**Background**

Owners of small gardens want the lawn kept short without mowing it themselves. We need a battery robotic lawn mower that stays inside a buried boundary wire and returns to a dock to charge. It lives outdoors from spring to autumn, in sun and rain, and is hosed down by its owner.

**Goals**

- Keep a lawn of 600 m², with 1.5 hours of mowing on a charge.
- Cut at least 160 mm wide.
- Cutting height set by the owner from 25 to 55 mm, in at least seven settings.
- Climb a 40% slope.
- Feel obstacles from every side and turn away.
- Blades stop within 2 seconds when the mower is lifted or tilted, or when its stop control is pressed.

**Constraints**

- At most 600 mm long, 450 mm wide and 270 mm high, and at most 8.5 kg.
- It is carried with one hand; the carrying point must hold 150 N.
- Protection IPX5. Safety to EN 50636-2-107.
- It charges on our existing dock at 30 V, 2 A. The dock's tongue is 70 mm wide and 30 mm high, with corners of 10 mm radius, centred 105 mm above the ground on the mower's centre line. Two sprung contacts stand 10 mm out from its end, 28 mm apart and 115 mm above the ground.
- 20,000 mowers a year.
- Factory cost at most €190, battery included.
- Processes and suppliers are open.

# The design

**What the lawn asks for**

I start with the energy. Seven 18650 cells in series give 25.2 V and 2.5 Ah, or 63 Wh. Over 1.5 hours that allows 42 W on average for everything. At 22 m/min and a 180 mm cut the mower covers 0.18 × 22 = 4 m² a minute, so about 356 m² on a charge. A wandering path must cross the lawn several times. Three crossings of 600 m² take about five charges, which fit in a day with 75 minutes of charging (2.5 Ah at 2 A) plus the taper after each.

The slope sizes the drive. At the limit of 8.5 kg the weight is 83 N, and a 40% slope pulls back with 83 × 0.37 = 31 N. I add 8 N for rolling in grass. On a wheel of 104 mm radius that makes 39 × 0.104 = 4.1 N m, or 2 N m per wheel with two driven. A 20 W brushless motor behind a 169:1 planetary gearbox gives 3 N m rated and 4.5 peak. The wheel turns at 34 rpm, so the motor runs at about 5,700.

**Wheels, casters and the dock's tongue**

Two driven rear wheels also steer, which saves a steering mechanism. The nose needs casters. A single one on the centre line would be cheapest, but its stem and boss would stand where the contacts for the dock's tongue are fixed. Two casters, 220 mm apart, leave that place free and stand wider on a slope.

The cost aim decides the caster's build. One bent 8 mm stainless rod is both swivel stem and one-sided axle, where a fork would need another tool and a separate axle. With the full 83 N on one caster, the worst place is the top of the arm's leg, just below its bend, 34 mm beside the load and 20 ahead of it. It is bent and twisted there by 83 × 39 = 3,200 N mm. Over a section modulus of 50 mm³ that is 64 MPa at most, and a threefold knock gives about 193, only just under the yield of 304 at about 205. As the threefold is a guess, that doesn't show that the rod holds: it must be ordered cold-drawn, with a higher guaranteed yield, or be made thicker. The stem turns in two acetal bushes, and the wheel runs on two sealed 608 bearings.

The battery sits low between the drive motors, close to the axle, where its weight gives the wheels grip. The motors' inner ends are 92 mm apart and the pack is 75 mm wide. The drive torque enters each glass-filled PP wheel through a sintered steel hexagon. The shaft's two flats, bearing directly on plastic, would press it with about 42 MPa at peak torque; the hexagon brings that to about 5.

**The cutter and its height**

A rigid bar strikes with the energy of the whole rotor. I choose four loose blades, 38 × 18 × 0.6 mm, swinging on a moulded disc of 70 mm radius. A blade weighs about 2.7 g and its centre moves at 21 m/s, so it carries 0.6 J, and it can fold back under the disc. At 2,850 rpm the tips run at 27 m/s. A 50 W motor drives the disc directly.

For the height, the whole cutter moves. The motor stands in a cup that slides in a guide drum, and two ears on the cup keep it from turning. Another motor for this would cost money and add wiring for something set a few times a year, so it is a knob. A fine thread of 5 mm lead would hold itself but needs eight turns for 40 mm, and no scale could be read. With a six-start thread of 45 mm lead, 320° covers 20 to 60 mm, and each 40° is one 5 mm step.

That thread runs back under load, since its helix leans by 22°. The cutter's 8 N turns the knob with 8 × 45 / 2π = 57 N mm. A sprung 5 mm ball in 45° notches at 19.5 mm radius holds about 6.6 × 19.5 = 129 N mm, so it stays put. The price is that a stump pushing up with some 26 N, plus friction, can make it jump a notch; a stiffer spring under the ball, still to be sized, must prevent that.

The stack of blades, motor, nut, screw and knob ends at 224 mm, and the lid over it rises to about 244 at its rear, inside the 270 allowed.

**A cover that feels the garden**

Contact strips would have to run round some 1.7 m of edge, and they wouldn't notice lifting. Instead the whole outer cover floats on four ball-topped posts, each on a close-wound spring that bends under a bump. Each post stands on a sprung plunger that rises up to 8 mm when the cover is lifted. Magnets in the cover and the plungers move away from Hall sensors inside the chassis, so no wire goes to the cover. Such a sensor's line is high only while its magnet is there; a broken lead therefore stops the mower.

Before the cover can reach the wheels, its inner collar meets rubber buffers on the console, after about 11 mm aft, 6 forward and 6.7 sideways.

**Keeping water out**

The circuit boards sit in one sealed chassis, a tub and a lid that meet at a flange 140 mm up. A 3 mm cord in a 2.3 mm groove is squeezed by 23%, and 17 screws hold the joint besides the two of the handle. The height travel is the awkward opening. A lip seal would rub on a cup that carries grass and grit, so a rubber bellows ties to the tub and is clamped under the cup by the blade guard. The wheel shafts have lip seals, and the knob's shaft an O-ring.

**Materials and processes**

At 20,000 a year, moulds pay for nearly all the plastics. Thermoforming the cover would have cheaper tools, but each edge would need trimming, and the wells for screws and sockets would become extra parts. Cover, hood, chassis lid and keypad lid are ASA, because they stand in the sun. The tub is ABS, which costs less and stays in the shade. Where parts slide on each other, one of the two is mostly acetal; the motor housings, cup and disc are glass-filled PA6. Most mouldings part along one main direction, with slides where something faces sideways. The disc's hub is turned aluminium, so that bore and seat run true. Blades are stamped, hardened and ground.

Motors, gearboxes, bearings, battery, keypad, shaft seals and the two pickup coils for the boundary wire are bought. Two boards split power from logic, joined by a ribbon. The blade motor's lead has a loop for its 40 mm of travel, and moulded forks keep the long leads away from the guide drum.

**Putting it together**

The drive units, charging contacts and guide drum go into the tub. The cutting unit, already built with its nut and height screw, drops into the drum, and the power board follows. The chassis lid, carrying the logic board, sensors and mounts, closes the tub; the ribbon is folded so that it can be plugged with the lid still raised. Then come handle, knob, keypad lid, stop button and battery. The bellows, guard and disc are fitted from below, then casters and wheels, and last the cover is pressed onto its four balls. For service, the battery comes out through a screwed hatch, and each blade on one screw.

**Against the brief**

- Lawn of 600 m²: the area per charge is enough; even coverage is to be tested.
- 1.5 hours: not shown. An average of 42 W uses up all of a new pack and leaves nothing for ageing. The draw is to be tested; if it leaves no reserve, the cells must have more capacity.
- Cutting width: met, 180 mm.
- Height: met, 20 to 60 mm in nine settings.
- 40% slope: torque met, 2 N m needed against 3. Grip on wet grass is to be tested.
- Obstacles: I estimate that a bump trips at about 27 N; to be tested from all sides.
- Blade stop in 2 seconds: missed when the mower is lifted by its handle. That moves no plunger, so only the tilt sensor and the falling wheel current show it. This is the weakest point of the safety concept. Before release, the handle itself must signal the lift and stop the blades. Still to be worked out are how the grip can give under a hand and yet hold 150 N, and where its magnet meets a sensor inside the sealed chassis; the model has none of this yet. For a lift at the cover, a tilt and the stop control, the drive brakes electrically; to be tested.
- Size and mass: met, 545 × 405 × 245 mm and 7.5 kg.
- Carrying point: 150 N, pulled rearward 69 mm below the flange, loads each of the two screws with 150 × 69 / 11 / 2 = 470 N. Over some 9 mm of full thread, 4.2 mm across, that is about 4 MPa of shear in the ASA; the handle and its bosses are to be tested.
- IPX5 and EN 50636-2-107: to be tested; the standard is missed until the handle signals a lift.
- Sun and rain: the large outer surfaces are ASA; ageing is to be tested.
- Dock: met. The window is about 76 × 36 mm, and the contact leaves are 16 mm wide at 28 mm spacing.
- 20,000 a year: moulding, stamping and sintering suit it; cycle and assembly times are still to be worked out.
- Cost: not costed; the parts and assembly must be priced against the €190 before release. The hand-set height, bent caster rods and ABS tub serve it.

There are some other weak spots, and they stay open. Behind the blades the guard has only a thin wall. Without it, the blades would face the open space under the chassis at the low settings, and only the 200 mm or so from there to the tail would keep a foot away. At the top setting, though, just 5.6 mm lie between a blade swung aside and the chassis. The wall takes 1.8 of them and leaves about 2 to the blades and 1.8 to the chassis; five ribs above the blades stiffen it. Whether it keeps a foot out is to be tested with the safety standard, and so is whether clippings pack the gap behind it. If it fails, shorter blades must make room for a thicker wall; the cut is wider than the 160 mm asked. A caster swung forward has only about 2 mm left when the cover is pushed back onto its buffer. The tolerances are still to be added up; if they take those 2 mm, a thicker front buffer must stop the cover sooner. Shutting the keypad lid rocks the stop button far enough to signal a stop, so the mower is released only 10 s after the confirm key is let go, if the lid is shut by then.

design.py (build123d, millimetres) builds the pieces and their assembly, and ends with product, the parts list, where each made piece names the folder of its shop programs. Its other words: bodies: what moves as one, the first standing still; joins: how the copies of a body hold; joints: a tree, each at 0 in the pose drawn; stops: copies that meet at the end of a range; loops: pins that close a linkage; couples: gears, screws, belts and cables; followers: pushed along until they touch; rolls: how it runs on the floor; springs: their two ends; cables: drawn only; order: each copy with the way it comes from, and how far; show: about six seconds of the product at work; along: threaded on before the wire is fixed; yearly: how many are made in a year; spec: the ratings, loads, sizes and flows of such a product; drives: what moves each axis. Part 1 of 3:

FILE: design.py
"""Robotic lawn mower for 600 m2. x runs from nose to tail, with 0 at the rear axle; z = 0 is the lawn."""
import math
from functools import cache

from build123d import *


WALL = 3
SIDES = (-1, 1)


def pairs(points):
    """Each point on the near and on the far side."""
    return [(p[0], side * p[1], *p[2:]) for p in points for side in SIDES]


def oblong(x0, x1, y0, y1, r=0):
    return [(x0, y0, r), (x1, y0, r), (x1, y1, r), (x0, y1, r)]


# ---- Axes
AXLE_Z = 104
CASTER_X, CASTER_Y, CASTER_R, TRAIL = -310, 110, 47, 25
WHEEL_Y, WHEEL_WIDTH = 150, 34  # inner face of the tyre
DISC_X = -155
CUT_LOW, CUT_HIGH, CUT_STEP, CUT_HEIGHT = 20, 60, 5, 60  # CUT_HEIGHT is the setting as drawn
GEAR_RATIO = 169

# ---- Floating cover
HOOD_GAP = 0.7
DOME_BASE = 60
DOME = [  # the hood's crown: x, half width, height, fullness
    (-420, 188, 147, 2.45), (-350, 194, 184, 2.5), (-280, 198, 211, 2.8), (-210, 202, 226, 3.2), (-140, 204, 235, 3.55),
    (-70, 204, 241, 3.85), (0, 203, 244, 4.1), (70, 202, 243, 4.4), (140, 201, 229, 4.7)]
HOOD_EDGE = [  # from the middle of the nose to the middle of the tail
    (-400, 0, 158), (-400, 40, 157), (-396, 85, 155), (-389, 122, 149), (-376, 150, 140), (-356, 172, 129), (-331, 186, 119), (-305, 193, 112),
    (-291, 194, 110), (-284, 194, 110), (-283, 193, 115), (-280, 189, 127), (-271, 181, 150), (-248, 175, 172), (-198, 170, 192), (-135, 163, 210),
    (-73, 157, 221), (-10, 149, 230), (42, 141, 235), (78, 127, 238), (100, 101, 238), (110, 60, 238), (112, 25, 238), (112, 0, 238)]
HOOD_OPENING = [(-250, 0), (-250, 84, 70), (94, 84, 45), (94, 0)]
SKIRT_Z, SKIRT_TOP, NOSE_NOTCH_Z = 44, 74, 52
WALLS = [  # x, y of the skirt's foot; then inset and height of the ledge, of the bumper's top edge and of the side wall's foot; inset at the top
    (-410, 0, 7, 79, 10, 131, 18, 144, 24), (-410, 45, 7, 79, 10, 131, 18, 144, 24), (-405, 100, 7, 79, 10, 130, 18, 142, 24),
    (-395, 146, 7, 79, 10, 126, 18, 136, 24), (-374, 180, 7, 79, 10, 116, 18, 124, 24), (-340, 199, 6, 79, 9, 106, 17, 113, 24),
    (-305, 203, 6, 80, 8, 102, 16, 107, 23), (-288, 203, 6, 80, 8, 101, 16, 106, 23), (-284, 203, 6, 80, 8, 101, 16, 106, 23),
    (-278, 203, 14, 93, 15, 98, 18, 102, 25), (-271, 203, 14, 93, 15, 98, 24, 101, 32), (-262, 203, 14, 93, 15, 98, 24, 101, 34),
    (-225, 202, 14, 93, 15, 98, 24, 101, 39), (-170, 197, 14, 93, 15, 98, 23, 101, 38), (-125, 192, 14, 92, 15, 97, 22, 100, 37),
    (-70, 179, 9, 92, 10, 97, 15, 100, 29), (-5, 166, 6, 92, 7, 97, 10, 100, 21), (55, 155, 6, 92, 7, 97, 10, 100, 21),
    (103, 125, 6, 92, 7, 97, 10, 100, 19), (123, 65, 6, 92, 7, 97, 10, 100, 19), (124, 0, 6, 92, 7, 97, 10, 100, 19)]
FENDER = [  # up the wheel arch and round the tail: x, y of the foot; the outer corner; the crease at the side wall; a point behind that wall
    ((-95, 203), (-123, 203, 20), (-141, 174, 20), (-153, 169, 20)), ((-88, 203), (-120, 202, 70), (-136, 171, 70), (-148, 166, 70)),
    ((-80, 203), (-115, 201, 125), (-129, 168, 126), (-141, 163, 128)), ((-70, 203), (-99, 200, 172), (-110, 163, 176), (-120, 157, 182)),
    ((-50, 203), (-64, 199, 208), (-70, 157, 212), (-74, 147, 215)), ((-15, 203), (-15, 199, 225), (-17, 149, 223), (-18, 135, 222)),
    ((25, 203), (25, 198, 224), (22, 142, 224), (21, 126, 224)), ((72, 199), (66, 192, 223), (52, 135, 226), (48, 118, 226)),
    ((107, 174), (98, 168, 223), (80, 120, 227), (70, 104, 227)), ((125, 132), (115, 129, 223), (96, 95, 227), (82, 82, 227)),
    ((135, 85), (124, 84, 224), (102, 62, 228), (86, 54, 228)), ((140, 35), (129, 35, 225), (105, 25, 229), (88, 22, 229)),
    ((140, 0), (129, 0, 225), (105, 0, 229), (88, 0, 229))]
ARCH_EDGE = [(-101, 58), (-98, 106), (-91, 141), (-69, 177), (-40, 198), (0, 207), (24, 204), (42, 198), (80, 195), (118, 194), (160, 196)]
SKIRT_RIBS = [(-409, 28, 8.5, 9.6), (-407, 66, 8.5, 9.6), (-403, 104, 5.7, 9.6), (-391, 147, 5.7, 9.6), (-372, 178, 5.7, 9.6), (-355, 191, 8, 9), (-335, 198, 7.5, 8.4),  # x, y, reach below and above
              (-315, 202, 7.5, 8.4), (-296, 203, 7.5, 8.4), (-265, 203, 6, 14), (-245, 202, 6, 24), (-225, 202, 6, 14), (-205, 200, 6, 14), (-185, 198, 6, 14), (-165, 196, 6, 23), (-148, 194, 6, 14)]
TROUGH, TROUGH_Z, COLLAR_Z = [(-229, 0), (-229, 62, 50), (80, 62, 26), (80, 0)], 208, 194  # round the console, with the collar that meets the buffers
DRAIN, DRAIN_D = (-262, 0), 12  # in the deck, where the sprue stood
DOCK_WINDOW = (76, 36, 105)  # width, height, z
HOOD_SCREWS = [(-365, 75, 152), (-305, 148, 151), (-200, 128, 195), (-85, 120, 214), (62, 104, 222)]  # x, y, floor of the well
HOOD_TONGUE, TONGUE_SIZE = (-305, 176, 118), (16, 2)  # holds the hood's wing in a slot of the shell
MOUNTS = [(-268, 52, 148), (-8, 103, 178)]  # x, y, deck that the mount stands on
BALL_HEIGHT = 51
BUMP_MAGNETS, BUMP_GAP = [(-282, 0, MOUNTS[0][2]), (38, 103, MOUNTS[1][2])], 3.6  # at the nose and at the tail, so that a blow from any side moves one; x, y, deck
PANEL_SCREWS, PANEL_TOP = [(117, 34), (100, 108)], 191
PANEL_PLAN = [(10, 0), (10, 80), (10, 141), (45, 139.5), (80, 138), (106, 133), (122, 113), (129, 80), (133, 35), (133, 0)]
PANEL_PROFILE = [(5, 65), (0.5, 108), (0, 150), (2.5, PANEL_TOP)]  # inset, z
PANEL_PAD, PAD_PROFILE = oblong(-126, 126, 40, 102, 12), [(2, 65), (-2.5, 97), (3, 104), (8, PANEL_TOP)]  # as seen from behind; inset, z
PANEL_GROOVE, GROOVE_DEPTH = oblong(-124, 124, 121, 149, 9), 2.5
PANEL_FRONT = [(80, 50), (80, 155), (58, 178), (58, 200)]  # x, z; cut back, so that it clears the chassis as the cover floats

# ---- Drive wheel: z is measured outward from the tyre's inner face
TYRE_R, RIM_R, RIM_BORE, STUDS = 98, 95.4, 92.4, 16
COVER_R, COVER_TOP, COVER_WALL = 92, 38.5, 2.2
BOWL_R, BOWL_FLOOR_R, BOWL_FLOOR, COVER_RIB_STEP = 75, 62, 32.5, 6
TONGUE = [(-28.5, 0), (-28.5, 27.5, 15), (90, 51), (90, 0)]
CENTRE_PANEL = [(-10.5, 0), (-10.5, 14.5, 5), (30, 21.5, 150), (74.5, 24, 10), (74.5, 0)]
PANEL_GAP = 0.6
PANEL_SEAT, PANEL_COLLAR = 2.5, 28  # width of the ledge under the centre panel, and foot of the collar that its hooks grip
HOOKS, HOOK_R, LEDGE_Z = (0, 120, 240), 89.2, 18  # the cover's snap hooks, behind the three notches in the rim
HUB_FLATS, HUB_LENGTH = 19, 18
SHAFT_D, SHAFT_FLATS = 10, 8
PAD_Z, HOUSING_FLOOR, HOUSING_HALF, HOUSING_SCREW, GEAR_SCREW_R = -26, -16, 29, 21, 19
GEAR_END, MOTOR_FACE, MOTOR_END, MOTOR_R, MOTOR_THREAD = -58, -62, -104, 16, 22
OUTLET_Z, OUTLET_R, MOTOR_HOLE = MOTOR_END + 12, 20, 44  # the motor's lead leaves sideways, and has room at any angle
WHEEL_BEARING_Z, SHAFT_SEAL_Z = -12, -7

# ---- Caster: z is measured along the axle from the wheel's middle, toward the cap
ROD_D, ROD_BEND_R, ROD_RUN_Z, ROD_OFFSET, ROD_TOP, ROD_END = 8, 12, 97, 34, 147, 18
CASTER_HALF, CASTER_GROOVES, CAP_SCREW_R, CAP_SCREW_ANGLE = 25, 15, 26, 238
CAP_SEAM, CAP_BOSS_Z, CAP_SCREW_Z = 19, 13, 15.2
CASTER_BEARINGS = (-18, 7)  # 608, 8 x 22 x 7
CASTER_BOSS, ROD_PIN, THRUST_WASHER = (116, 140), 2.5, 1.6
STEM_PIN_Z, AXLE_PIN_Y = CASTER_BOSS[0] - 2 - THRUST_WASHER - ROD_PIN / 2, ROD_PIN / 2 - CASTER_BEARINGS[0]

# ---- Chassis
CHASSIS_WALL, FLANGE_Z, TRAY_Z, BOX_Z = 3, 140, 104, 52
RIM = [(-337, 0), (-337, 76, 18), (-60, 76, 12), (-60, 123.7, 14), (78, 123.7, 22), (78, 0)]
SEAL_D, SEAL_GROOVE, SEAL_DEPTH, FLANGE_OUT = 3, 3.8, 2.3, 5.8
LID_SCREWS = [*pairs([(-347.5, 45), (-262, 86.5), (-190, 86.5), (-118, 86.5), (-70.5, 104), (-42, 134.2), (44, 134.2), (88.5, 92)]), (88.5, 0)]
HANDLE_SCREWS, HANDLE_Z, HANDLE_FLANGE, HANDLE_WALL, GRIP_CELL = pairs([(101, 64)]), 60, 4, 4, 12
FINGER_ROOM, FINGER_TOP = oblong(57, 100, -47, 47, 12), 108  # in the tub's rear wall, 35 before the grip
BAY_X, BAY, BAY_ROOF = 3, (74, 80), 112
BAY_PLUG, BAY_PLUG_SCREWS = (BAY_X + 24, 0), pairs([(BAY_X + 24, 11)])
HATCH, HATCH_Z, HATCH_DEPTH, HATCH_SCREWS = (100, 114), 57, 10, [(BAY_X + i * 42, j * 49) for i in SIDES for j in SIDES]
PACK, PACK_Z = (70, 75, 35), 63.5  # seven 18650 cells, four under three
POWER_BOARD, POWER_AT, POWER_SCREWS = (120, 104), (-42, 0, 124), pairs([(-96, 34), (8, 34)])
LOGIC_BOARD, LOGIC_AT, LOGIC_SCREWS = (90, 80), (-49, 0, 213), pairs([(-88, 34), (-12, 34)])
SENSOR_BOARD, SENSOR_REACH = (-22, 18, 13), 18  # from, to and width; the Hall switch lies SENSOR_REACH from the screw
SENSOR_WALL = 1.5  # over a Hall switch, which is on above 20.5 mT and off below 11: within 7.6 of a 6 x 3 magnet, and beyond 9.9
PLUGS = {"VH3": (12, 9, 16), "VH2": (8, 9, 16), "Motor": (16, 9, 18), "Ribbon": (40.6, 9, 14), "PH2": (6, 5, 8), "PH3": (8, 5, 8), "Film": (14, 6, 3), "Side": (10, 8, 5.5)}  # header with its plug
POWER_PLUGS = {"J1": ("VH3", 54, 8, 90), "J2": ("VH2", 54, -8, 90), "J3": ("Motor", 14, -43, 0), "J4": ("Motor", 14, 43, 0), "J5": ("Motor", 6, 0, 90),
               "J6": ("Ribbon", -23, -43, 0), "J7": ("PH2", -53, -46, 0), "J8": ("PH2", -53, 46, 0)}  # kind, x, y and angle on the board
LOGIC_PLUGS = {"J1": ("Ribbon", -12, 32, 0), "J2": ("PH3", -39, 20, 90), "J3": ("PH3", -39, -20, 90), "J4": ("PH3", 20, 34, 0), "J5": ("PH3", 20, -34, 0), "J6": ("PH3", 39, 18, 90),
               "J7": ("PH2", 39, 2, 90), "J8": ("Film", -40, 0, 90), "J9": ("PH3", -32, -20, 90), "J10": ("PH3", 39, -18, 90), "J11": ("PH3", -25, -20, 90)}
VH_PITCH, VH_OFFSET = 3.96, -0.55  # the pins of the JST VH headers
SENSOR_PLUG = ("Side", 12, 0, 90)
COILS, CHARGE_STUDS, BLOCK_SCREWS = pairs([(-319, 56)]), pairs([(-316, 14)]), pairs([(-302, 25)])
STUD_SEAL, RAIN_SEAL, MOTOR_SEAL, HOUSING_SEAL = 1.2, 0.8, 1.15, 1.6  # as squeezed
FORKS, LID_FORK_Y, COIL_FORK_Y, CHARGE_FORK_Y = (-225, -180, -135), 60, 62, -52  # hold the leads clear of the guide drum and the seal
SENSOR_LEAD, COIL_LEAD, CHARGE_LEAD = 4, 2.5, 2
CONTACT_X, CONTACT_TOP, CONTACT_WIDTH, CONTACT_T = -353, 124, 16, 0.6
UPPER_DECK = [(-112, 0), (-112, 72, 10), (-56, 72, 8), (-56, 120, 12), (74, 120, 19), (74, 0)]
TOWER, TOWER_NOSE, NOSE_TOP = oblong(-201, 68, -49.5, 49.5, 20), oblong(-211.7, -190, -16, 16, 4), 203
BUFFER, BUFFER_Z, SIDE_BUFFERS = (22, 14, 6), 196, (-170, 35)
KNOB_DECK, KEYPAD_DECK, STOP_DECK = 208, 226, 214
KEYPAD, KEYPAD_X, KEYPAD_SLOT = [(-27, -43, 3), (27, -39, 3), (27, 39, 3), (-27, 43, 3)], -37, -58
KEY_AT, KEY_D, KEY_TOP = (-84, -18, 218), 12, 236  # the safety key, and the floor of its pocket
HINGE_PIN, KNURL_HOLE = 75, 2.85  # for knurled pins of 3
LID_HINGE, LID_OPEN, LID_HALF, LID_ENDS = (-205, 217), 68, 52, (-214, -6)
LID_MAGNET = (-152, 37, KNOB_DECK + 2.3)
STOP_PIVOT, STOP_TRAVEL, STOP_ENDS, STOP_TOP = (8, 219), 10, (-4.2, 52), 244.5
STOP_SPRING, STOP_MAGNET, RAIN_PINS, VENT = (30, 0), (42, 24, 221.2), pairs([(60, 10)]), (50, -78)
SPRING_PEG, SPRING_WIRE = 8.3 / 2, 1.8  # a post spring of 8 bore is screwed onto it, and forms its own thread
MOUNT_SCREW, MOUNT_WELL, MOUNT_SEAL_R, CAP_TOP, BEND_SPRING, LIFT = 15, 24, 10.25, 8, (9, 27), 8
BUMP = (-8.5, 13.5)  # the cover's way forward and aft; it trips after 5.5, and the buffers take the last 2.5
BELLOWS_WALL = 0.85

# ---- Cutting unit: z is measured up from the blades
BLADE, BLADE_T, BLADE_EYE, PIVOT_R, DISC_R, HUB_SCREW_R = (38, 18), 0.6, 8.5, 60, 70, 13
DISC_RIM, DISC_CENTRE, HUB_TOP, SET_SCREW_Z, SET_SCREW_ANGLE = 1.2, 7.5, 22.5, 14, 45
GUARD_WALL = 2.5
GUARD, GUARD_Z, GUARD_END, GUARD_REAR = [(-103, 0), (-103, 45, 70), (-50, 113, 55), (45, 117, 90), (130, 86), (130, 0)], 20, 94.7, 1.8  # GUARD_REAR is the thin wall between the blades and the chassis
CUP_R, CUP_Z, CUP_TOP, EAR_R, GUARD_SCREW_R = 33, 22.5, 122, 36.5, 27
MOTOR_Z, MOTOR_LENGTH, MOTOR_SCREW_R, MOTOR_SEAL_R = 25.5, 48, 14.5, 18.25
BOOT_COLLAR, BOOT_Z, BOOT_R, BOOT_WALL, BOOT_FLANGE = 36, 98.5, 64, 1.1, (30, 1.5, 1.2)  # the cup's bellows; BOOT_Z above the lawn; the flange's bore, thickness and groove
GUARD_SEAT, GUARD_SCREWS = GUARD_Z - BOOT_FLANGE[2], 8  # the guard steps down under the groove, and its screws stand close, so that it squeezes the flange all round
DRUM_FLANGE, DRUM_TOP, DRUM_SCREW_R = 117, 180, 45  # above the lawn
LEAD, STARTS, THREAD_ROOT, THREAD_CREST, THREAD_Z = 45, 6, 16.5, 19, (139, 195)  # THREAD_Z above the lawn
MASTER, SCREW_FLANGE = 6, 2.4  # one groove and one lug are wider by MASTER degrees on each side
KNOB_R, KNOB_TOP, DETENT_R, KNOB_NECK = 21, 224, 19.5, 12.5
KNOB_STEP = 360 * CUT_STEP / LEAD
KNOB_RANGE = [(h - CUT_HEIGHT) * 360 / LEAD for h in (CUT_LOW, CUT_HIGH)]


# ---- Bodies that the pieces are built from
def tan(degrees):
    return math.tan(math.radians(degrees))


def polar(r, degrees):
    return r * math.cos(math.radians(degrees)), r * math.sin(math.radians(degrees))


def closed(half):
    """An outline from its half, which starts and ends on the centre plane."""
    return [*half, *((p[0], -p[1], *p[2:]) for p in half[-2:0:-1])]


def both(half):
    """The corners of a symmetric outline; the half's first and last point lie in its straight ends."""
    return [*half[1:-1], *((p[0], -p[1], *p[2:]) for p in half[-2:0:-1])]


def corner_arcs(corners, z, inset):
    """Start, middle and end of each corner (x, y, radius) of an outline that is moved inward by inset."""
    spots = [Vector(c[0], c[1], z) for c in corners]
    way = math.copysign(1, sum(a.X * b.Y - b.X * a.Y for a, b in zip(spots, spots[1:] + spots[:1])))
    arcs = []
    for k, corner in enumerate(corners):
        a, b = (spots[k] - spots[k - 1]).normalized(), (spots[(k + 1) % len(spots)] - spots[k]).normalized()
        mitre = Vector(-a.Y - b.Y, a.X + b.X) * (way / (1 + a.dot(b)))
        convex, tip = math.copysign(1, a.cross(b).Z * way), spots[k] + mitre * inset
        r = max(corner[2] - convex * inset, 0.3) if len(corner) > 2 and corner[2] else 0
        run = r * math.sqrt(max(1 - a.dot(b), 0) / (1 + a.dot(b)))
        arcs.append((tip - a * run, tip + mitre * (convex * r * (1 - 1 / mitre.length)), tip + b * run))
    return arcs


def hexagon(flats, at=(0, 0), r=0):
    return [(at[0] + x, at[1] + y, r) for x, y in (polar(flats / math.sqrt(3), 60 * k) for k in range(6))]


def centred(size, r=0, at=(0, 0)):
    return oblong(at[0] - size[0] / 2, at[0] + size[0] / 2, at[1] - size[1] / 2, at[1] + size[1] / 2, r)


def outline(corners, z=0, inset=0):
    arcs, edges = corner_arcs(corners, z, inset), []
    for (start, middle, end), after in zip(arcs, arcs[1:] + arcs[:1]):
        edges += [Edge.make_three_point_arc(start, middle, end)] if (end - start).length > 1e-6 else []
        edges.append(Edge.make_line(end, after[0]))
    return Wire(edges)


def between(near, far):
    """A solid of planes and cones between two like outlines, each (corners, z, inset)."""
    first, last, faces = corner_arcs(*near), corner_arcs(*far), [Face(outline(*near)), Face(outline(*far))]
    for a, b, next_a, next_b in zip(first, last, first[1:] + first[:1], last[1:] + last[:1]):
        faces.append(Face(Wire.make_polygon([a[2], next_a[0], next_b[0], b[2]])))
        if (a[2] - a[0]).length > 1e-6:
            arcs = [Edge.make_three_point_arc(*arc) for arc in (a, b)]
            if (arcs[0].arc_center - arcs[1].arc_center).cross(Vector(0, 0, 1)).length < 1e-6:
                faces.append(Face.revolve(Edge.make_line(a[0], b[0]), math.degrees(arcs[0].length / arcs[0].radius), Axis(arcs[0].arc_center, (a[1] - a[0]).cross(a[2] - a[1]))))
            else:
                faces.append(Face.make_surface_from_curves(*arcs))
    return Solid(Shell(faces)).fix()


def block(corners, z0, z1, draft=1.0, inset=0, edge=0):
    """The outline at z0, drawn to z1 and narrowing by the draft (widening, if that is negative); edge rounds the far end."""
    solid = between((corners, z0, inset), (corners, z1, inset + abs(z1 - z0) * tan(draft)))
    return solid.fillet(edge, solid.edges().filter_by(lambda e: abs((e @ 0).Z - z1) + abs((e @ 1).Z - z1) < 1e-4)) if edge else solid


def peg(at, d, z0, z1, draft=1.0):
    """A round boss or core pin, d across at z0."""
    plane, far = Plane((at[0], at[1], z0), z_dir=(0, 0, z1 - z0)), d / 2 - abs(z1 - z0) * tan(draft)
    return Solid.make_cone(d / 2, far, abs(z1 - z0), plane) if draft else Solid.make_cylinder(d / 2, abs(z1 - z0), plane)


def box(x0, x1, y0, y1, z0, z1):
    return Solid.make_box(abs(x1 - x0), abs(y1 - y0), abs(z1 - z0), Plane((min(x0, x1), min(y0, y1), min(z0, z1))))


def across(corners, y0, y1, draft=0.0, inset=0):
    """An outline (x, z, radius) drawn from y0 to y1."""
    return Plane.XZ.location * block(corners, -y0, -y1, draft, inset)


def turned(profile, at=(0, 0)):
    """The profile (r, z, radius) revolved about an upright axis."""
    return Pos(at[0], at[1]) * Solid.revolve(Face(Plane.XZ.location * outline(profile)), 360, Axis.Z)


def pin_across(at, d, y0, y1):
    return Solid.make_cylinder(d / 2, y1 - y0, Plane((at[0], y0, at[1]), z_dir=(0, 1, 0)))


def rib(a, b, z0, z1, t=1.6, draft=0.5):
    """A rib from a to b in plan, t thick at its root z0."""
    run = Vector(b[0] - a[0], b[1] - a[1])
    return Location((a[0], a[1], 0), (0, 0, math.degrees(math.atan2(run.Y, run.X)))) * block(oblong(0, run.length, -t / 2, t / 2), z0, z1, draft)


def crush_ribs(d, z0, z1, count):
    """Ribs in the seat of a bearing or magnet of diameter d, which grip it by 0.19; z1 is the open end, where they run out."""
    ramp = math.copysign(1.5, z1 - z0)
    rib = across([(d / 2 + 0.5, z0), (d / 2 - 0.095, z0), (d / 2 - 0.095, z1 - ramp), (d / 2 + 0.12, z1), (d / 2 + 0.5, z1)], -0.8, 0.8)
    return [Rot(0, 0, 360 * k / count) * rib for k in range(count)]


def folds(inner, outer, z0, z1, count, wall):
    """The inside (r, z, radius) of a bellows' folds, from z0 up to z1; the corners at inner and outer are rounded off."""
    return [((inner, outer)[k % 2], z0 + (z1 - z0) * k / (2 * count), (0.5 + wall, 0.5)[k % 2]) for k in range(1, 2 * count)]


def sleeve(inside, wall):
    """The section of a rubber wall round this line (r, z, radius), which runs upward."""
    spots, outside = [Vector(p[0], p[1]) for p in inside], []
    ways = [(b - a).normalized() for a, b in zip(spots, spots[1:])]
    for p, (*_, r), a, b in zip(spots, inside, [ways[0], *ways], [*ways, ways[-1]]):
        at = p + Vector(a.Y + b.Y, -a.X - b.X) * (wall / (1 + a.dot(b)))
        outside.append((at.X, at.Y, r and r + math.copysign(wall, a.cross(b).Z)))
    return [*inside, *outside[::-1]]


def fork(x, y, d, z0, z1):
    """Two prongs, which squeeze a lead of diameter d by 0.3."""
    return [rib((x - 3, y + side * (d / 2 + 0.8)), (x + 3, y + side * (d / 2 + 0.8)), z0, z1, 2) for side in SIDES]


def spans(points, step=4):
    """The smooth curve inside these control points, in stretches of a few spans; the outermost two only steer it."""
    edges = []
    for k in range(0, len(points) - 3, step):
        p = points[k:k + step + 3]
        poles = [(p[0] + p[1] * 4 + p[2]) / 6, (p[1] * 2 + p[2]) / 3, *p[2:-2], (p[-2] * 2 + p[-3]) / 3, (p[-1] + p[-2] * 4 + p[-3]) / 6]
        edges.append(Edge.make_bspline(poles, [0, 0, 0, *range(len(p) - 2), *[len(p) - 3] * 3], 3))
    return edges


def ring(points):
    return spans([*points[-3:], *points])


def rail(points):
    return spans([points[0] * 2 - points[1], *points, points[-1] * 2 - points[-2]], 5)


def ruled(a, b, curve):
    return [Face.make_surface_from_curves(*pair) for pair in zip(curve(a), curve(b))]


def inward(points):
    """The level inward normals of a closed outline that runs clockwise."""
    runs = [(b - a).normalized() + (c - b).normalized() for a, b, c in zip(points[-1:] + points[:-1], points, points[1:] + points[:1])]
    return [Vector(r.Y, -r.X).normalized() for r in runs]


def bands(levels, blends, curve):
    """The faces between rails, with a blend of the given size along each inner one."""
    faces, last = [], levels[0]
    for below, level, above, size in zip(levels, levels[1:], levels[2:], blends):
        a, b = ([p + (q - p) * min(size / (q - p).length, 0.42) for p, q in zip(level, other)] for other in (below, above))
        arcs = [[u * (1 - t) ** 2 + p * (2 * t * (1 - t)) + v * t ** 2 for u, p, v in zip(a, level, b)] for t in (0, 1 / 3, 2 / 3, 1)]
        faces += [*ruled(last, a, curve), *Shell.make_loft([Wire(curve(arc)) for arc in arcs]).faces()]
        last = b
    return faces + ruled(last, levels[-1], curve)


def skin(stations, blends, wall=0.0):
    """A solid through closed rings. Each station is a profile from bottom to top; with wall, the room inside."""
    levels = [[Vector(p) for p in closed(level)] for level in zip(*stations)]
    normals, moved = [inward([Vector(p.X, p.Y) for p in level]) for level in levels], []
    for k, level in enumerate(levels):
        moved.append([])
        for i, (p, n) in enumerate(zip(level, normals[k])):
            legs = [Vector((b[i] - a[i]).dot(n), (b[i] - a[i]).Z).normalized() for a, b in zip(levels, levels[1:])][max(k - 1, 0):k + 1]
            mitre = (legs[0] + legs[1]) / (1 + legs[0].dot(legs[1])) if len(legs) == 2 else Vector(0, 1)
            moved[k].append(p + (n * mitre.Y - Vector(0, 0, mitre.X)) * wall)
    return Solid(Shell([*(Face(Wire(ring(moved[k]))) for k in (0, -1)), *bands(moved, blends, ring)])).fix()


def hollow(outside, room):
    """The wall between two bodies that stand on the same plane."""
    soles = [body.faces().filter_by(GeomType.PLANE).sort_by(Axis.Z)[0] for body in (outside, room)]
    faces = [f for body, sole in zip((outside, room), soles) for f in body.faces() if not f.is_same(sole)]
    return Solid(Shell([*faces, Face(soles[0].outer_wire(), [soles[1].outer_wire()])])).fix()


# ---- Floating cover
@cache
def dome(depth):
    """The body under the hood's crown, depth below its outside."""
    rows = []
    for x, half, top, n in DOME:
        fine = [Vector(x, half * math.cos(t) ** (2 / n), DOME_BASE + (top - DOME_BASE) * math.sin(t) ** (2 / n)) for t in (math.pi / 2 * (k / 400) ** 2 * (3 - k / 200) for k in range(400))]
        fine.append(Vector(x, 0, top))
        run = [sum((b - a).length for a, b in zip(fine[:k], fine[1:])) for k in range(0, 401, 4)]
        rows.append([])
        for s in (run[-1] * k / 10 for k in range(10)):
            i = max(j for j in range(100) if run[j] <= s)
            rows[-1].append(fine[4 * i] + (fine[4 * i + 4] - fine[4 * i]) * ((s - run[i]) / (run[i + 1] - run[i])))
        rows[-1].append(fine[-1])
    wires = []
    for k, row in enumerate(rows):
        before, after, points = rows[max(k - 1, 0)], rows[min(k + 1, len(rows) - 1)], []
        for i, p in enumerate(row):
            way = (row[i + 1] - row[i - 1]).normalized() if 0 < i < 10 else Vector(0, -bool(i), not i)
            out, along = Vector(0, way.Z, -way.Y), after[i] - before[i]
            points.append(p - out * (depth * math.hypot(1, along.dot(out) / along.X)))
        points += [Vector(p.X, -p.Y, p.Z) for p in points[-2::-1]]
        wires.append(Wire([Edge.make_spline(points, parameters=list(range(21))), Edge.make_line(points[-1], points[0])]))
    return Solid.make_loft(wires)


def wall_stations():
    normals = inward([Vector(p[0], p[1]) for p in closed(WALLS)])
    return [[tuple(Vector(x, y, z) + n * d) for d, z in ((-1.5, 20), (3, SKIRT_TOP), *zip(rest[0:6:2], rest[1:6:2]), (rest[6], 260))] for (x, y, *rest), n in zip(WALLS, normals)]


def fender(wall):
    """Both wheel arches and the tail, as one body that is buried in the side walls."""
    floor = 23
    half = [[Vector(*foot, 20), *map(Vector, rest), Vector(foot[0] * 0.55, foot[1] * 0.55, 20)] for foot, *rest in FENDER]
    rows = half + [[Vector(p.X, -p.Y, p.Z) for p in row] for row in half[-2::-1]]
    moved = []
    for k, row in enumerate(rows):
        along = rows[min(k + 1, len(rows) - 1)][1] - rows[max(k - 1, 0)][1]
        n = [along.cross(b - a).normalized() for a, b in zip(row, row[1:4])]
        ways = [n[0], *((a + b) / (1 + a.dot(b)) for a, b in zip(n, n[1:])), n[2], Vector()]
        moved.append([Vector((q := p + way * wall).X, q.Y, floor if p.Z == 20 else q.Z) for p, way in zip(row, ways)])
    levels = list(zip(*moved))
    faces = bands(levels[:4], [7 - wall, 4 + wall / 2], rail) + ruled(levels[3], levels[4], rail)
    sole = [e for f in faces for e in f.edges() if all(abs((e @ t).Z - floor) < 1e-4 for t in (0, 0.5, 1))]
    return Solid(Shell([*faces, Face(Wire(sole))])).fix()


def cover_body(wall):
    """Skirt, bumper, side walls, deck and fenders; with wall, the room under them."""
    low = across([(-440, 0), (-440, 142), (-300, 109), (160, 109), (160, 0)], -220, 220)
    walls = skin(wall_stations(), [6 - wall, 2 + wall / 2, 5 - wall, 3 + wall / 2], wall)
    deck = box(-419, 139, -215, 215, 70, 270) - low - dome(WALL + HOOD_GAP + wall)
    return (walls - deck) + fender(wall) - box(-440, 160, -220, 220, 0, 30)


def skirt_ribs():
    """Gussets under the ledge, along the nose and both sides; shallower at the foot where a caster swings past."""
    foot, ribs = ring([Vector(p[0], p[1]) for p in closed(WALLS)]), []
    spots = [(edge @ (k / 50), edge % (k / 50)) for edge in foot for k in range(50)]
    for x, y, low, reach in pairs(SKIRT_RIBS):
        at, way = min(spots, key=lambda s: (s[0] - Vector(x, abs(y))).length)
        gusset = between((oblong(-3, low, -0.55, 0.55), 56, 0), (oblong(-3, reach, -1, 1), 104 if reach > 20 else 94, 0))
        side = math.copysign(1, y)
        ribs.append(Location((at.X, at.Y * side, 0), (0, 0, side * math.degrees(math.atan2(-way.X, way.Y)))) * gusset)
    return ribs


def bump_magnets():
    """Their lower faces; the gap lets the cover sink as its posts lean."""
    return [(x, y, z + BUMP_GAP) for x, y, z in BUMP_MAGNETS]


def shell_wells():
    """Place, floor, width and hole of the wells for the hood's bosses and the sockets, and of those that carry the bump magnets."""
    return [*((p, p[2], 12, 4.2) for p in pairs(HOOD_SCREWS)), *((p, p[2] + BALL_HEIGHT - WALL, 20, 13) for p in pairs(MOUNTS)), *((p, p[2] + 6, 10, 0) for p in bump_magnets())]


@cache
def shell_outside():
    wells = [peg(p, d, z + WALL, 260, -1.5) for p, z, d, _ in shell_wells()]
    return cover_body(0).cut(block(both(TROUGH), TROUGH_Z - 1, 260, -20, tan(20)), *wells).solid()


@cache
def shell_room():
    posts = [peg(p, d + 2 * WALL, z, 260, -1.5) for p, z, d, _ in shell_wells()] + [peg(p, 7.4, PANEL_TOP, 240, -0.7) for p in pairs(PANEL_SCREWS)]
    posts += [peg(p, 9.6, p[2], p[2] + 7, -1.5) for p in bump_magnets()]
    trough = [block(both(TROUGH), TROUGH_Z - 4, 260, -20, 4 * tan(20) - WALL), block(both(TROUGH), COLLAR_Z, TROUGH_Z + 1, -1, -1.8)]
    return cover_body(WALL).cut(*trough, *posts, *skirt_ribs()).solid()


def shell_cuts():
    """What the shell's core takes from the wall: all below the skirt's edge and the wheel arches, the console's opening and the holes."""
    front = [(-440, NOSE_NOTCH_Z), (-372, NOSE_NOTCH_Z), (-364, SKIRT_Z), (-107, SKIRT_Z)]
    edge = [*(Edge.make_line(a, b) for a, b in zip(front, front[1:])), Edge.make_three_point_arc(front[-1], (-103.5, SKIRT_Z + 1.4), (-102, SKIRT_Z + 5))]
    edge += [Edge.make_spline([(-102, SKIRT_Z + 5), *ARCH_EDGE]), *Wire.make_polygon([ARCH_EDGE[-1], (160, 5), (-440, 5), front[0]], close=False).edges()]
    below = Solid.extrude(Face(Plane.XZ.offset(-230).location * Wire(edge)), (0, -460, 0))
    below = below.cut(peg(BUMP_MAGNETS[1], 22, 176, 260, 0), block(both(TROUGH), COLLAR_Z - 2, 260, 0, -7), *(peg(p, 10, 180, 260, 0) for p in pairs(PANEL_SCREWS)))
    holes = [peg(p, hole, z + WALL + 0.5, z - 1, -1) for p, z, _, hole in shell_wells() if hole] + [peg(p, 3, PANEL_TOP - 1, 219, 0.5) for p in pairs(PANEL_SCREWS)]
    holes += [turned([(0, z - 1), (3.1, z - 1), (3.05, z + 4), (2.5, z + 4), (2.45, z + 6), (0, z + 6)], (x, y)) for x, y, z in bump_magnets()]
    holes += [block(centred(TONGUE_SIZE, at=p), 160, p[2], -1, -0.4) for p in pairs([HOOD_TONGUE])]
    return [below, block(both(TROUGH), TROUGH_Z, COLLAR_Z - 2, -1, 1), *holes]


def dock_window():
    """With a bevel that leads the dock's tongue in; it leans with the bumper."""
    w, h, z = DOCK_WINDOW
    window, lean = centred((w, h), 11), Location((-399.5, 0, z), (0, 3.3, 0)) * Plane.YZ.location
    return (Pos(0, 0, z) * Plane.YZ.location * block(window, -396, -470, -3)).fuse(lean * block(window, 0.5, -4, -50, 0.6), lean * block(window, -4, -70, -5, 0.6 - 4.5 * tan(50)))


def make_shell():
    with BuildPart() as shell:
        add(hollow(shell_outside(), shell_room()))
        add([*shell_cuts(), dock_window(), peg(DRAIN, DRAIN_D, 180, 230, 0)], mode=Mode.SUBTRACT)
    return shell.part


@cache
def hood_room():
    """All that the hood's core forms: what lies under it, beyond its edge and in its opening."""
    edge = [Vector(p) for p in closed(HOOD_EDGE)]
    spine = [Vector(-140 + (p.X + 140) * 0.86, p.Y * 0.32, 85) for p in edge]
    outer = [p + (p - s) * 0.12 for p, s in zip(edge, spine)]
    top = [Vector(p.X, p.Y, 280) for p in outer]
    fan = Solid(Shell([*ruled(spine, outer, ring), *ruled(outer, top, ring), *(Face(Wire(ring(points))) for points in (spine, top))])).fix()
    bosses = [peg(p, 6.6, p[2] + WALL, 260, -0.7) - peg(p, 2.9, p[2], 265, 0.5) for p in pairs(HOOD_SCREWS)]
    bosses += [block(centred(TONGUE_SIZE, at=p), p[2], 160, -0.6) for p in pairs([HOOD_TONGUE])]
    keep = fan.cut(dome(WALL).cut(*bosses), block(both(HOOD_OPENING), 200, 290, 2))
    return box(-430, 150, -230, 230, 50, 275) - keep


def make_hood():
    with BuildPart() as hood:
        add(dome(0))
        add(hood_room(), mode=Mode.SUBTRACT)
    return hood.part


def panel_skin(profile, wall):
    normals = inward([Vector(p) for p in closed(PANEL_PLAN)])
    stations = [[(x + n.X * d, y + n.Y * d, z) for d, z in profile] for (x, y), n in zip(PANEL_PLAN, normals)]
    return skin(stations, [3] * (len(profile) - 2), wall)


@cache
def panel_body(wall):
    """With the pad along its foot and the groove above it, both with rounded ends."""
    pad = panel_skin(PAD_PROFILE, wall) & Plane.YZ.location * block(PANEL_PAD, 95, 140, 1, wall)
    groove = Plane.YZ.location * block(PANEL_GROOVE, 95, 140, -1, -wall) - panel_skin(PANEL_PROFILE, wall + GROOVE_DEPTH)
    return (panel_skin(PANEL_PROFILE, wall) + pad - groove).solid()


def panel_front():
    return across([(0, 200), (0, 50), *PANEL_FRONT], -180, 180)


@cache
def panel_room():
    """All that the rear panel's core forms. It leaves the flange for the screws."""
    flange = Plane.YZ.location * block(oblong(-122, 122, PANEL_TOP - 2.2, PANEL_TOP + 5), 92, 140, -1)
    flange -= block(both([(60, 0), (60, 88), (99, 88, 5), (109, 45, 20), (109, 0)]), 180, 200, 0)
    return (panel_body(WALL) - flange).fuse(panel_front())


def make_rear_panel():
    with BuildPart() as panel:
        add(panel_body(0))
        add([panel_room(), *(peg(p, 4.2, PANEL_TOP - 5, PANEL_TOP + 1, -1) for p in pairs(PANEL_SCREWS))], mode=Mode.SUBTRACT)
    return panel.part


def make_socket():
    """Rubber grommet in the shell, with a seat that the ball of a post snaps into; z = 0 is the ball's centre."""
    with BuildPart() as socket:
        add(turned([(6, -5.5), (8.5, -5.5), (8.5, -WALL), (6.5, -WALL), (6.5, 0), (7.8, 0), (7.8, 0.8), (3.8, 6.5), (1.5, 6.5), (1.5, 0), (3.8, -2.6), (3.8, -2.9)]))
        Sphere(4.5, mode=Mode.SUBTRACT)
    return socket.part


def make_post():
    """Ball post; z = 0 is the deck that the mount stands on."""
    foot = BEND_SPRING[1]
    with BuildPart() as post:
        add(turned([(0, foot - 4), (SPRING_PEG - 0.45, foot - 4), (SPRING_PEG, foot - 3.2), (SPRING_PEG, foot), (7, foot), (7, foot + 2.5), (3.8, foot + 2.5, 1), (2.3, BALL_HEIGHT - 5), (2.3, BALL_HEIGHT), (0, BALL_HEIGHT)]))
        with Locations((0, 0, BALL_HEIGHT)):
            Sphere(4.5)
        add(peg((0, 0), 4.2, foot - 4, BALL_HEIGHT + 2, 2), mode=Mode.SUBTRACT)
    return post.part


def make_bellows():
    """Three deep, thin folds, softer than the lift spring; its cuffs are stretched over the cap's spigot and the post's collar."""
    low, high, top = CAP_TOP + 0.4, BEND_SPRING[1] - 0.4, BEND_SPRING[1] + 2.5
    with BuildPart() as bellows:
        add(turned(sleeve([(8, 4, 0), (8, low, 1.3), *folds(6.3, 16.5, low, high, 3, BELLOWS_WALL), (6.8, high, 1.3), (6.8, top, 0.2), (5, top, 0)], BELLOWS_WALL)))
    return bellows.part


def spring_peg():
    seat = BEND_SPRING[0]
    return [(SPRING_PEG, seat), (SPRING_PEG, seat + 3.2), (SPRING_PEG - 0.45, seat + 4), (0, seat + 4)]


def make_mount_cap():
    """Guides the lift plunger and seals its well; its sleeve ends the plunger's travel, and a notch under the bellows' cuff lets the well breathe."""
    end = MOUNT_SCREW + 5
    with BuildPart() as cap:
        add(block([(-end, -4, 3), (0, -15, 14), (end, -4, 3), (end, 4, 3), (0, 15, 14), (-end, 4, 3)], 0, 3, 2))
        add([peg((0, 0), 16.6, 2, CAP_TOP, 0.5), peg((0, 0), 17.6, 0, 3 + LIFT - MOUNT_WELL, 0.5)])
        add([peg((0, 0), 10.4, 0, CAP_TOP + 1, -0.5), peg((0, 0), 14.2, 0, -MOUNT_WELL, -0.5), *(peg((side * MOUNT_SCREW, 0), 3.3, 0, 4, -1) for side in SIDES)], mode=Mode.SUBTRACT)
        add([turned(oblong(MOUNT_SEAL_R - 1, MOUNT_SEAL_R + 1, 0, MOTOR_SEAL)), block(oblong(-0.6, 0.6, 7.3, 9), 3, CAP_TOP + 1, -1)], mode=Mode.SUBTRACT)
    return cap.part


def make_plunger():
    """Rises against its spring when the cover is lifted, and takes its magnet away from the sensor."""
    seat, floor = BEND_SPRING[0], -MOUNT_WELL
    with BuildPart() as plunger:
        add(turned([(0, floor), (8.5, floor), (8.5, floor + 3), (5, floor + 3), (5, seat), *spring_peg()]))
        add([peg((0, 0), 6.2, floor, floor + 3.2, 0.5), peg((0, 0), 5, floor + 3, seat - 2, 0.5), peg((0, 0), 3.4, seat + 4, seat, 1)], mode=Mode.SUBTRACT)
        add(crush_ribs(6, floor + 3.2, floor, 4))
    return plunger.part


# ---- Drive wheels
def hook_window(angle):
    """The steel that forms the underside of a hook's ledge, through the web."""
    return Rot(0, 0, angle) * block(oblong(HOOK_R - 0.6, RIM_BORE + 0.2, -6.6, 6.6), -0.01, LEDGE_Z, 0.6)


def make_wheel():
    with BuildPart() as wheel:
        add(turned([(0, 0), (RIM_R - 0.4, 0), (RIM_R, WHEEL_WIDTH), (RIM_BORE, WHEEL_WIDTH), (RIM_BORE - 0.4, 3, 1), (0, 3)]))
        add(block(hexagon(HUB_FLATS + 6.6, r=4), 2, HUB_LENGTH + 3))
        add([rib(polar(12, a), polar(RIM_BORE + 0.5, a), 2.5, 20, 2) for a in range(15, 360, 30)])
        add([rib(polar(HOOK_R, a), polar(RIM_BORE + 0.6, a), 19, WHEEL_WIDTH - 2, 1.7) for a in range(15, 360, 30)])  # seats of the cover
        add([Rot(0, 0, a) * block([(HOOK_R - 0.1, -6), (RIM_BORE + 1, -6), (RIM_BORE + 1, 6), (HOOK_R - 0.1, 6)], LEDGE_Z, LEDGE_Z + 3, 5) for a in HOOKS])
        add([Rot(0, 0, a) * block(oblong(RIM_BORE - 2, RIM_BORE + 2, -3, 3), WHEEL_WIDTH, WHEEL_WIDTH - 3, 2) for a in HOOKS], mode=Mode.SUBTRACT)  # pry notches
        add([block(hexagon(HUB_FLATS + 0.4), 0, HUB_LENGTH, 0.5), peg((0, 0), 5.5, HUB_LENGTH - 1, HUB_LENGTH + 4, -1), *map(hook_window, HOOKS)], mode=Mode.SUBTRACT)
    return wheel.part


def make_tyre():
    middle, stud = WHEEL_WIDTH / 2, [(TYRE_R - 1.5, -3.4), (AXLE_Z, -2, 0.6), (AXLE_Z, 2, 0.6), (TYRE_R - 1.5, 3.4)]
    with BuildPart() as tyre:
        add(turned([(RIM_R - 0.4, 0), (TYRE_R - 0.3, 0, 1), (TYRE_R, middle), (TYRE_R - 0.3, WHEEL_WIDTH, 1), (RIM_R, WHEEL_WIDTH)]))
        with PolarLocations(0, STUDS):
            add(block(stud, middle, WHEEL_WIDTH - 0.4))
        with PolarLocations(0, STUDS, 180 / STUDS):
            add(block(stud, middle, 0.4))
    return tyre.part


def wheel_cover_body(wall):
    """The dish with its C-shaped recess; with wall, the room behind it."""
    top, edge = COVER_TOP - wall, WHEEL_WIDTH - 2
    dish = turned([(0, 20), (COVER_R - wall * 0.9, 20), (COVER_R - wall * 0.9, edge), (COVER_R - 0.06 - wall * 0.9, 35 - wall, 1), (BOWL_R + 1, top, 20), (0, top)])
    bowl = turned([(0, 27 - wall), (BOWL_FLOOR_R + wall * 0.3, BOWL_FLOOR - wall), (BOWL_R + 6.5 + wall * 0.3, top + 3), (0, top + 3)])
    bowl -= between((both(TONGUE), 22, wall * 1.2 - 0.62 * (COVER_TOP - 22)), (both(TONGUE), COVER_TOP + 4, wall * 1.2 + 0.62 * 4))
    return dish - bowl if wall else (dish - box(-99, 99, -99, 99, 10, edge)).fuse(peg((0, 0), 2 * BOWL_R, edge + 1, 20, 0)) - bowl


def make_wheel_cover():
    hook = [(HOOK_R - 2.4, 34.5), (HOOK_R - 2, LEDGE_Z - 4.5), (HOOK_R - 0.6, LEDGE_Z - 4.5), (HOOK_R + 0.7, LEDGE_Z - 1), (HOOK_R + 0.7, LEDGE_Z), (HOOK_R - 0.2, LEDGE_Z),
            (HOOK_R - 0.2, WHEEL_WIDTH - 2), (HOOK_R + 1.6, WHEEL_WIDTH - 2), (HOOK_R + 1.6, 34.5)]
    panel, seat = both(CENTRE_PANEL), COVER_TOP - COVER_WALL
    with BuildPart() as cover:
        add(wheel_cover_body(0))
        add([rib(polar(26, a), polar(BOWL_FLOOR_R + 2, a), 28, BOWL_FLOOR + 0.2, 2.2, 7) for a in range(48, 313, COVER_RIB_STEP)])
        add(wheel_cover_body(COVER_WALL), mode=Mode.SUBTRACT)
        add([block(panel, seat + 0.5, seat - 2, 2, -COVER_WALL), block(panel, seat, PANEL_COLLAR, 1.5, PANEL_SEAT - 2.2)])
        add([block(panel, seat, COVER_TOP + 1, -3), block(panel, PANEL_COLLAR, seat + 1, -1.5, PANEL_SEAT)], mode=Mode.SUBTRACT)
        add([Rot(0, 0, a) * (across(hook, -5, 5) & block(oblong(80, 95, -4.9, 4.9), 35, 10)) for a in HOOKS])
    return cover.part


def panel_hooks():
    """The centre panel's front and rear hook: x of the collar's inside, and the way that the barb points."""
    return [(CENTRE_PANEL[0][0] + PANEL_SEAT + 0.1, -1), (CENTRE_PANEL[-1][0] - PANEL_SEAT - 0.1, 1)]


def make_centre_panel():
    """Snaps into the cover, over the wheel's screw."""
    seat = COVER_TOP - COVER_WALL
    hook = [(-1.5, seat + 0.5), (-1.3, PANEL_COLLAR - 2.5), (-0.4, PANEL_COLLAR - 2.5), (0.6, PANEL_COLLAR - 0.6), (0.6, PANEL_COLLAR), (0, PANEL_COLLAR), (0, seat + 0.5)]
    with BuildPart() as panel:
        add(block(both(CENTRE_PANEL), seat, COVER_TOP, 1.5, PANEL_GAP, 0.6))
        add([across([(x + way * u, z) for u, z in hook], -5, 5) & block(centred((6, 9.8), at=(x, 0)), seat + 1, 20) for x, way in panel_hooks()])
    return panel.part


def shaft_end(play=0.0):
    """The gearbox shaft's section, with its two flats."""
    return Face(Wire.make_circle((SHAFT_D + play) / 2)) & Face(outline(centred((SHAFT_FLATS + play, 20))))


def make_wheel_hub():
    """Hexagon that spreads the shaft's torque into the plastic wheel."""
    with BuildPart() as hub:
        with BuildSketch():
            add(Face(outline(hexagon(HUB_FLATS, r=1))))
            add(shaft_end(0.1), mode=Mode.SUBTRACT)
        extrude(amount=HUB_LENGTH)
    return hub.part


def housing_screws():
    return [(i * HOUSING_SCREW, j * HOUSING_SCREW) for i in SIDES for j in SIDES]


def gear_screws():
    return [polar(GEAR_SCREW_R, 90 * k) for k in range(4)]


def make_motor_housing():
    """Carries the gearmotor, with the outboard bearing 6800 and a shaft seal 10 x 22 x 5."""
    square, rim, face = centred((2 * HOUSING_HALF,) * 2, 8), PAD_Z + HOUSING_SEAL, HOUSING_FLOOR + 3
    bearing, seal = WHEEL_BEARING_Z, SHAFT_SEAL_Z
    with BuildPart() as housing:
        add(block(square, rim, -2))
        add([block(square, rim, HOUSING_FLOOR, 1, 2.8), block(square, -2, face, 1, 2.6)], mode=Mode.SUBTRACT)
        add(peg((0, 0), 27.4, face - 1, -2))
        add([turned([(0, HOUSING_FLOOR - 1), (8.1, HOUSING_FLOOR - 1), (8.05, bearing), (9.55, bearing), (9.6, seal - 0.3), (9.9, seal),
                     (10.96, seal), (11, -2.5), (11.5, -2), (0, -2)])], mode=Mode.SUBTRACT)
        add(crush_ribs(19, bearing, seal - 0.3, 8))
        add([peg(p, 4.5, HOUSING_FLOOR, face, -1) for p in housing_screws() + gear_screws()], mode=Mode.SUBTRACT)
    return housing.part


def make_housing_gasket():
    with BuildPart() as gasket:
        with BuildSketch(Plane.XY.offset(PAD_Z)):
            RectangleRounded(2 * HOUSING_HALF + 1, 2 * HOUSING_HALF + 1, 8.5)
            Circle(MOTOR_HOLE / 2 + 0.3, mode=Mode.SUBTRACT)
            with Locations(*housing_screws()):
                Circle(4.4, mode=Mode.SUBTRACT)
        extrude(amount=2)
    return gasket.part


def make_gear_case():
    face, thread = HOUSING_FLOOR, MOTOR_THREAD / 2
    with BuildPart() as case:
        add(turned([(thread, MOTOR_FACE), (MOTOR_R, MOTOR_FACE), (MOTOR_R, face - 4), (23, face - 4), (23, face), (8, face), (8, face + 2), (5.03, face + 2),
                    (5.03, -24), (14, -24), (14, GEAR_END), (thread, GEAR_END)]))
        add([peg(p, 4, face, face - 4, 0) for p in gear_screws()], mode=Mode.SUBTRACT)
    return case.part

def make_gear_output():
    """The three planet stages, drawn as their envelope, and the output shaft."""
    stages = [p for z in (GEAR_END + 0.5 + 11 * k for k in range(3)) for p in ((13.6, z), (13.6, z + 9), (6, z + 9), (6, z + 11))][:-2]
    with BuildPart() as output:
        add(turned([(0, GEAR_END + 8.5), (3.2, GEAR_END + 8.5), (3.2, GEAR_END + 0.5), *stages, (6.5, -26.5), (6.5, -24.05), (SHAFT_D / 2, -24.05), (SHAFT_D / 2, 0), (0, 0)]))
        with BuildSketch():
            add(shaft_end())
        extrude(amount=HUB_LENGTH)
        add(peg((0, 0), 5, HUB_LENGTH, HUB_LENGTH - 12, 0), mode=Mode.SUBTRACT)
    return output.part


def make_wheel_stator():
    face, end, thread = MOTOR_FACE, MOTOR_END, MOTOR_THREAD / 2
    with BuildPart() as stator:
        add(turned([(0, end), (MOTOR_R, end, 1), (MOTOR_R, face), (thread, face), (thread, GEAR_END), (1.53, GEAR_END), (1.53, face - 5), (7.4, face - 5), (7.4, end + 9),
                    (1.53, end + 9), (1.53, end + 3), (0, end + 3)]))
        add(box(MOTOR_R - 2, OUTLET_R, -4, 4, OUTLET_Z - 4, OUTLET_Z + 4))  # lead outlet
    return stator.part


def make_wheel_rotor():
    face, end = MOTOR_FACE, MOTOR_END
    with BuildPart() as rotor:
        add(turned([(0, end + 3.1), (1.5, end + 3.1), (1.5, end + 10), (7, end + 10), (7, face - 6), (1.5, face - 6), (1.5, GEAR_END + 8), (0, GEAR_END + 8)]))
    return rotor.part


# ---- Casters
def cap_screws():
    return [polar(CAP_SCREW_R, CAP_SCREW_ANGLE + 120 * k) for k in range(3)]


def make_caster_wheel():
    r, back, seam, (inner, outer) = CASTER_R, -CASTER_HALF + 2, CAP_SEAM, CASTER_BEARINGS
    with BuildPart() as wheel:
        add(turned([(0, back), (r - 3, back, 5), (r + 0.4, 0, 60), (r - 2, seam), (r - 4, seam), (r - 4.4, 0), (r - 5.4, back + 2.6, 2.5), (0, back + 2.6)]))
        grooves = [block([(r - 1.1, -0.8), (r + 2, -1.2), (r + 2, 1.2), (r - 1.1, 0.8)], 0, z, -2.3) for z in (-17, 18)]
        with PolarLocations(0, CASTER_GROOVES, 1):
            add(grooves, mode=Mode.SUBTRACT)
        add([peg((0, 0), 27.4, back + 2, outer + 7, 0.5), *(peg(p, 7.4, back + 2, CAP_BOSS_Z, 0.5) for p in cap_screws())])
        add([rib(polar(12, a), polar(r - 3.6, a), back + 2, 8, 1.7) for a in range(CAP_SCREW_ANGLE + 60, CAP_SCREW_ANGLE + 400, 120)])
        bore = [(0, back), (11.6, back), (11.16, back + 0.6), (11.05, inner + 7), (9.4, inner + 7), (9.7, outer), (11.05, outer), (11.11, outer + 6.6), (11.4, outer + 7), (0, outer + 7)]
        add([turned(bore), *(pin for p in cap_screws() for pin in (peg(p, 2.9, CAP_BOSS_Z, 1, 0.5), peg(p, 4.6, back, -1.5)))], mode=Mode.SUBTRACT)
        add([*crush_ribs(22, inner + 7, inner - 1.5, 20), *crush_ribs(22, outer, outer + 6.6, 20)])
    return wheel.part


def make_caster_cap():
    r, seam, top = CASTER_R - 2, CAP_SEAM, CASTER_HALF
    with BuildPart() as cap:
        add(turned([(0, top), (r - 1.5, top, 3.5), (r - 0.02, seam + 1.3), (r, seam), (r - 2.2, seam), (r - 2.4, seam - 2), (r - 3.9, seam - 2), (r - 4.3, top - 2.3, 1), (0, top - 2.3)]))
        add([peg(p, 14.6, top - 1, CAP_BOSS_Z, 1.5) for p in cap_screws()])
        add([body for p in cap_screws() for body in (peg(p, 11, top, CAP_SCREW_Z, 1.5), peg(p, 3.9, CAP_BOSS_Z, CAP_SCREW_Z + 1, -1))], mode=Mode.SUBTRACT)
        add([turned([(q - 0.4, top), (q - 0.25, top - 0.5), (q + 0.25, top - 0.5), (q + 0.4, top)]) for q in (9.4, 11.2)], mode=Mode.SUBTRACT)
    return cap.part


ROD_PATH = [(0, 0, ROD_TOP), (0, 0, ROD_RUN_Z), (0, ROD_OFFSET, ROD_RUN_Z), (TRAIL, ROD_OFFSET, CASTER_R), (TRAIL, -ROD_END, CASTER_R)]


def rod_pins():
    """Place and direction of the pins that carry the stem's washer and the inner bearing; each lies where the rod isn't stressed by bending."""
    return [((0, 0, STEM_PIN_Z), (0, 1, 0)), ((TRAIL, AXLE_PIN_Y, CASTER_R), (1, 0, 0))]


def make_caster_rod():
    """Stem and one-sided axle; the origin is on the lawn under the stem."""
    corners = [Vector(p) for p in ROD_PATH]
    with BuildPart() as rod:
        with BuildLine() as path:
            start = corners[0]
            for a, b, c in zip(corners, corners[1:], corners[2:]):
                into, out = (b - a).normalized(), (c - b).normalized()
                Line(start, b - into * ROD_BEND_R)
                TangentArc(b - into * ROD_BEND_R, start := b + out * ROD_BEND_R, tangent=into)
            Line(start, corners[-1])
        with BuildSketch(Plane.XY.offset(ROD_TOP)):
            Circle(ROD_D / 2)
        sweep(path=path.line)
        chamfer([f.outer_wire().edge() for f in rod.faces().filter_by(GeomType.PLANE)], 0.5)
        add([Solid.make_cylinder(ROD_PIN / 2, 10, Plane(at, z_dir=way).offset(-5)) for at, way in rod_pins()], mode=Mode.SUBTRACT)
    return rod.part


def make_caster_bush():
    with BuildPart() as bush:
        add(turned([(4.12, 2), (8.5, 2), (8.5, 0), (12.19 / 2, 0), (12.19 / 2, -5.4), (5.6, -6), (4.12, -6)]))
    return bush.part


# ---- Chassis
def on_axle(side):
    """The drive wheel's frame on that side."""
    return Location((0, side * WHEEL_Y, AXLE_Z), (-90 * side, 0, 0))


def flange_ears(z0, z1):
    """Lugs for the lid's screws and the handle, from z0 to z1."""
    ears = []
    for x, y in LID_SCREWS + HANDLE_SCREWS:
        reach = x - RIM[-1][0] - 2 if x > 80 else 8
        way = 180 if x > 80 else 0 if x < -340 or x == -70.5 else -math.copysign(90, y)
        half = 11 if reach > 20 else 5.6
        ears.append(Location((x, y, 0), (0, 0, way)) * block([(-half, -half, 5), (reach, -half - 2), (reach, half + 2), (-half, half, 5)], z0, z1, 2))
    return ears


def drum_screws():
    return [(DISC_X + x, y) for x, y in (polar(DRUM_SCREW_R, 45 + 90 * k) for k in range(4))]
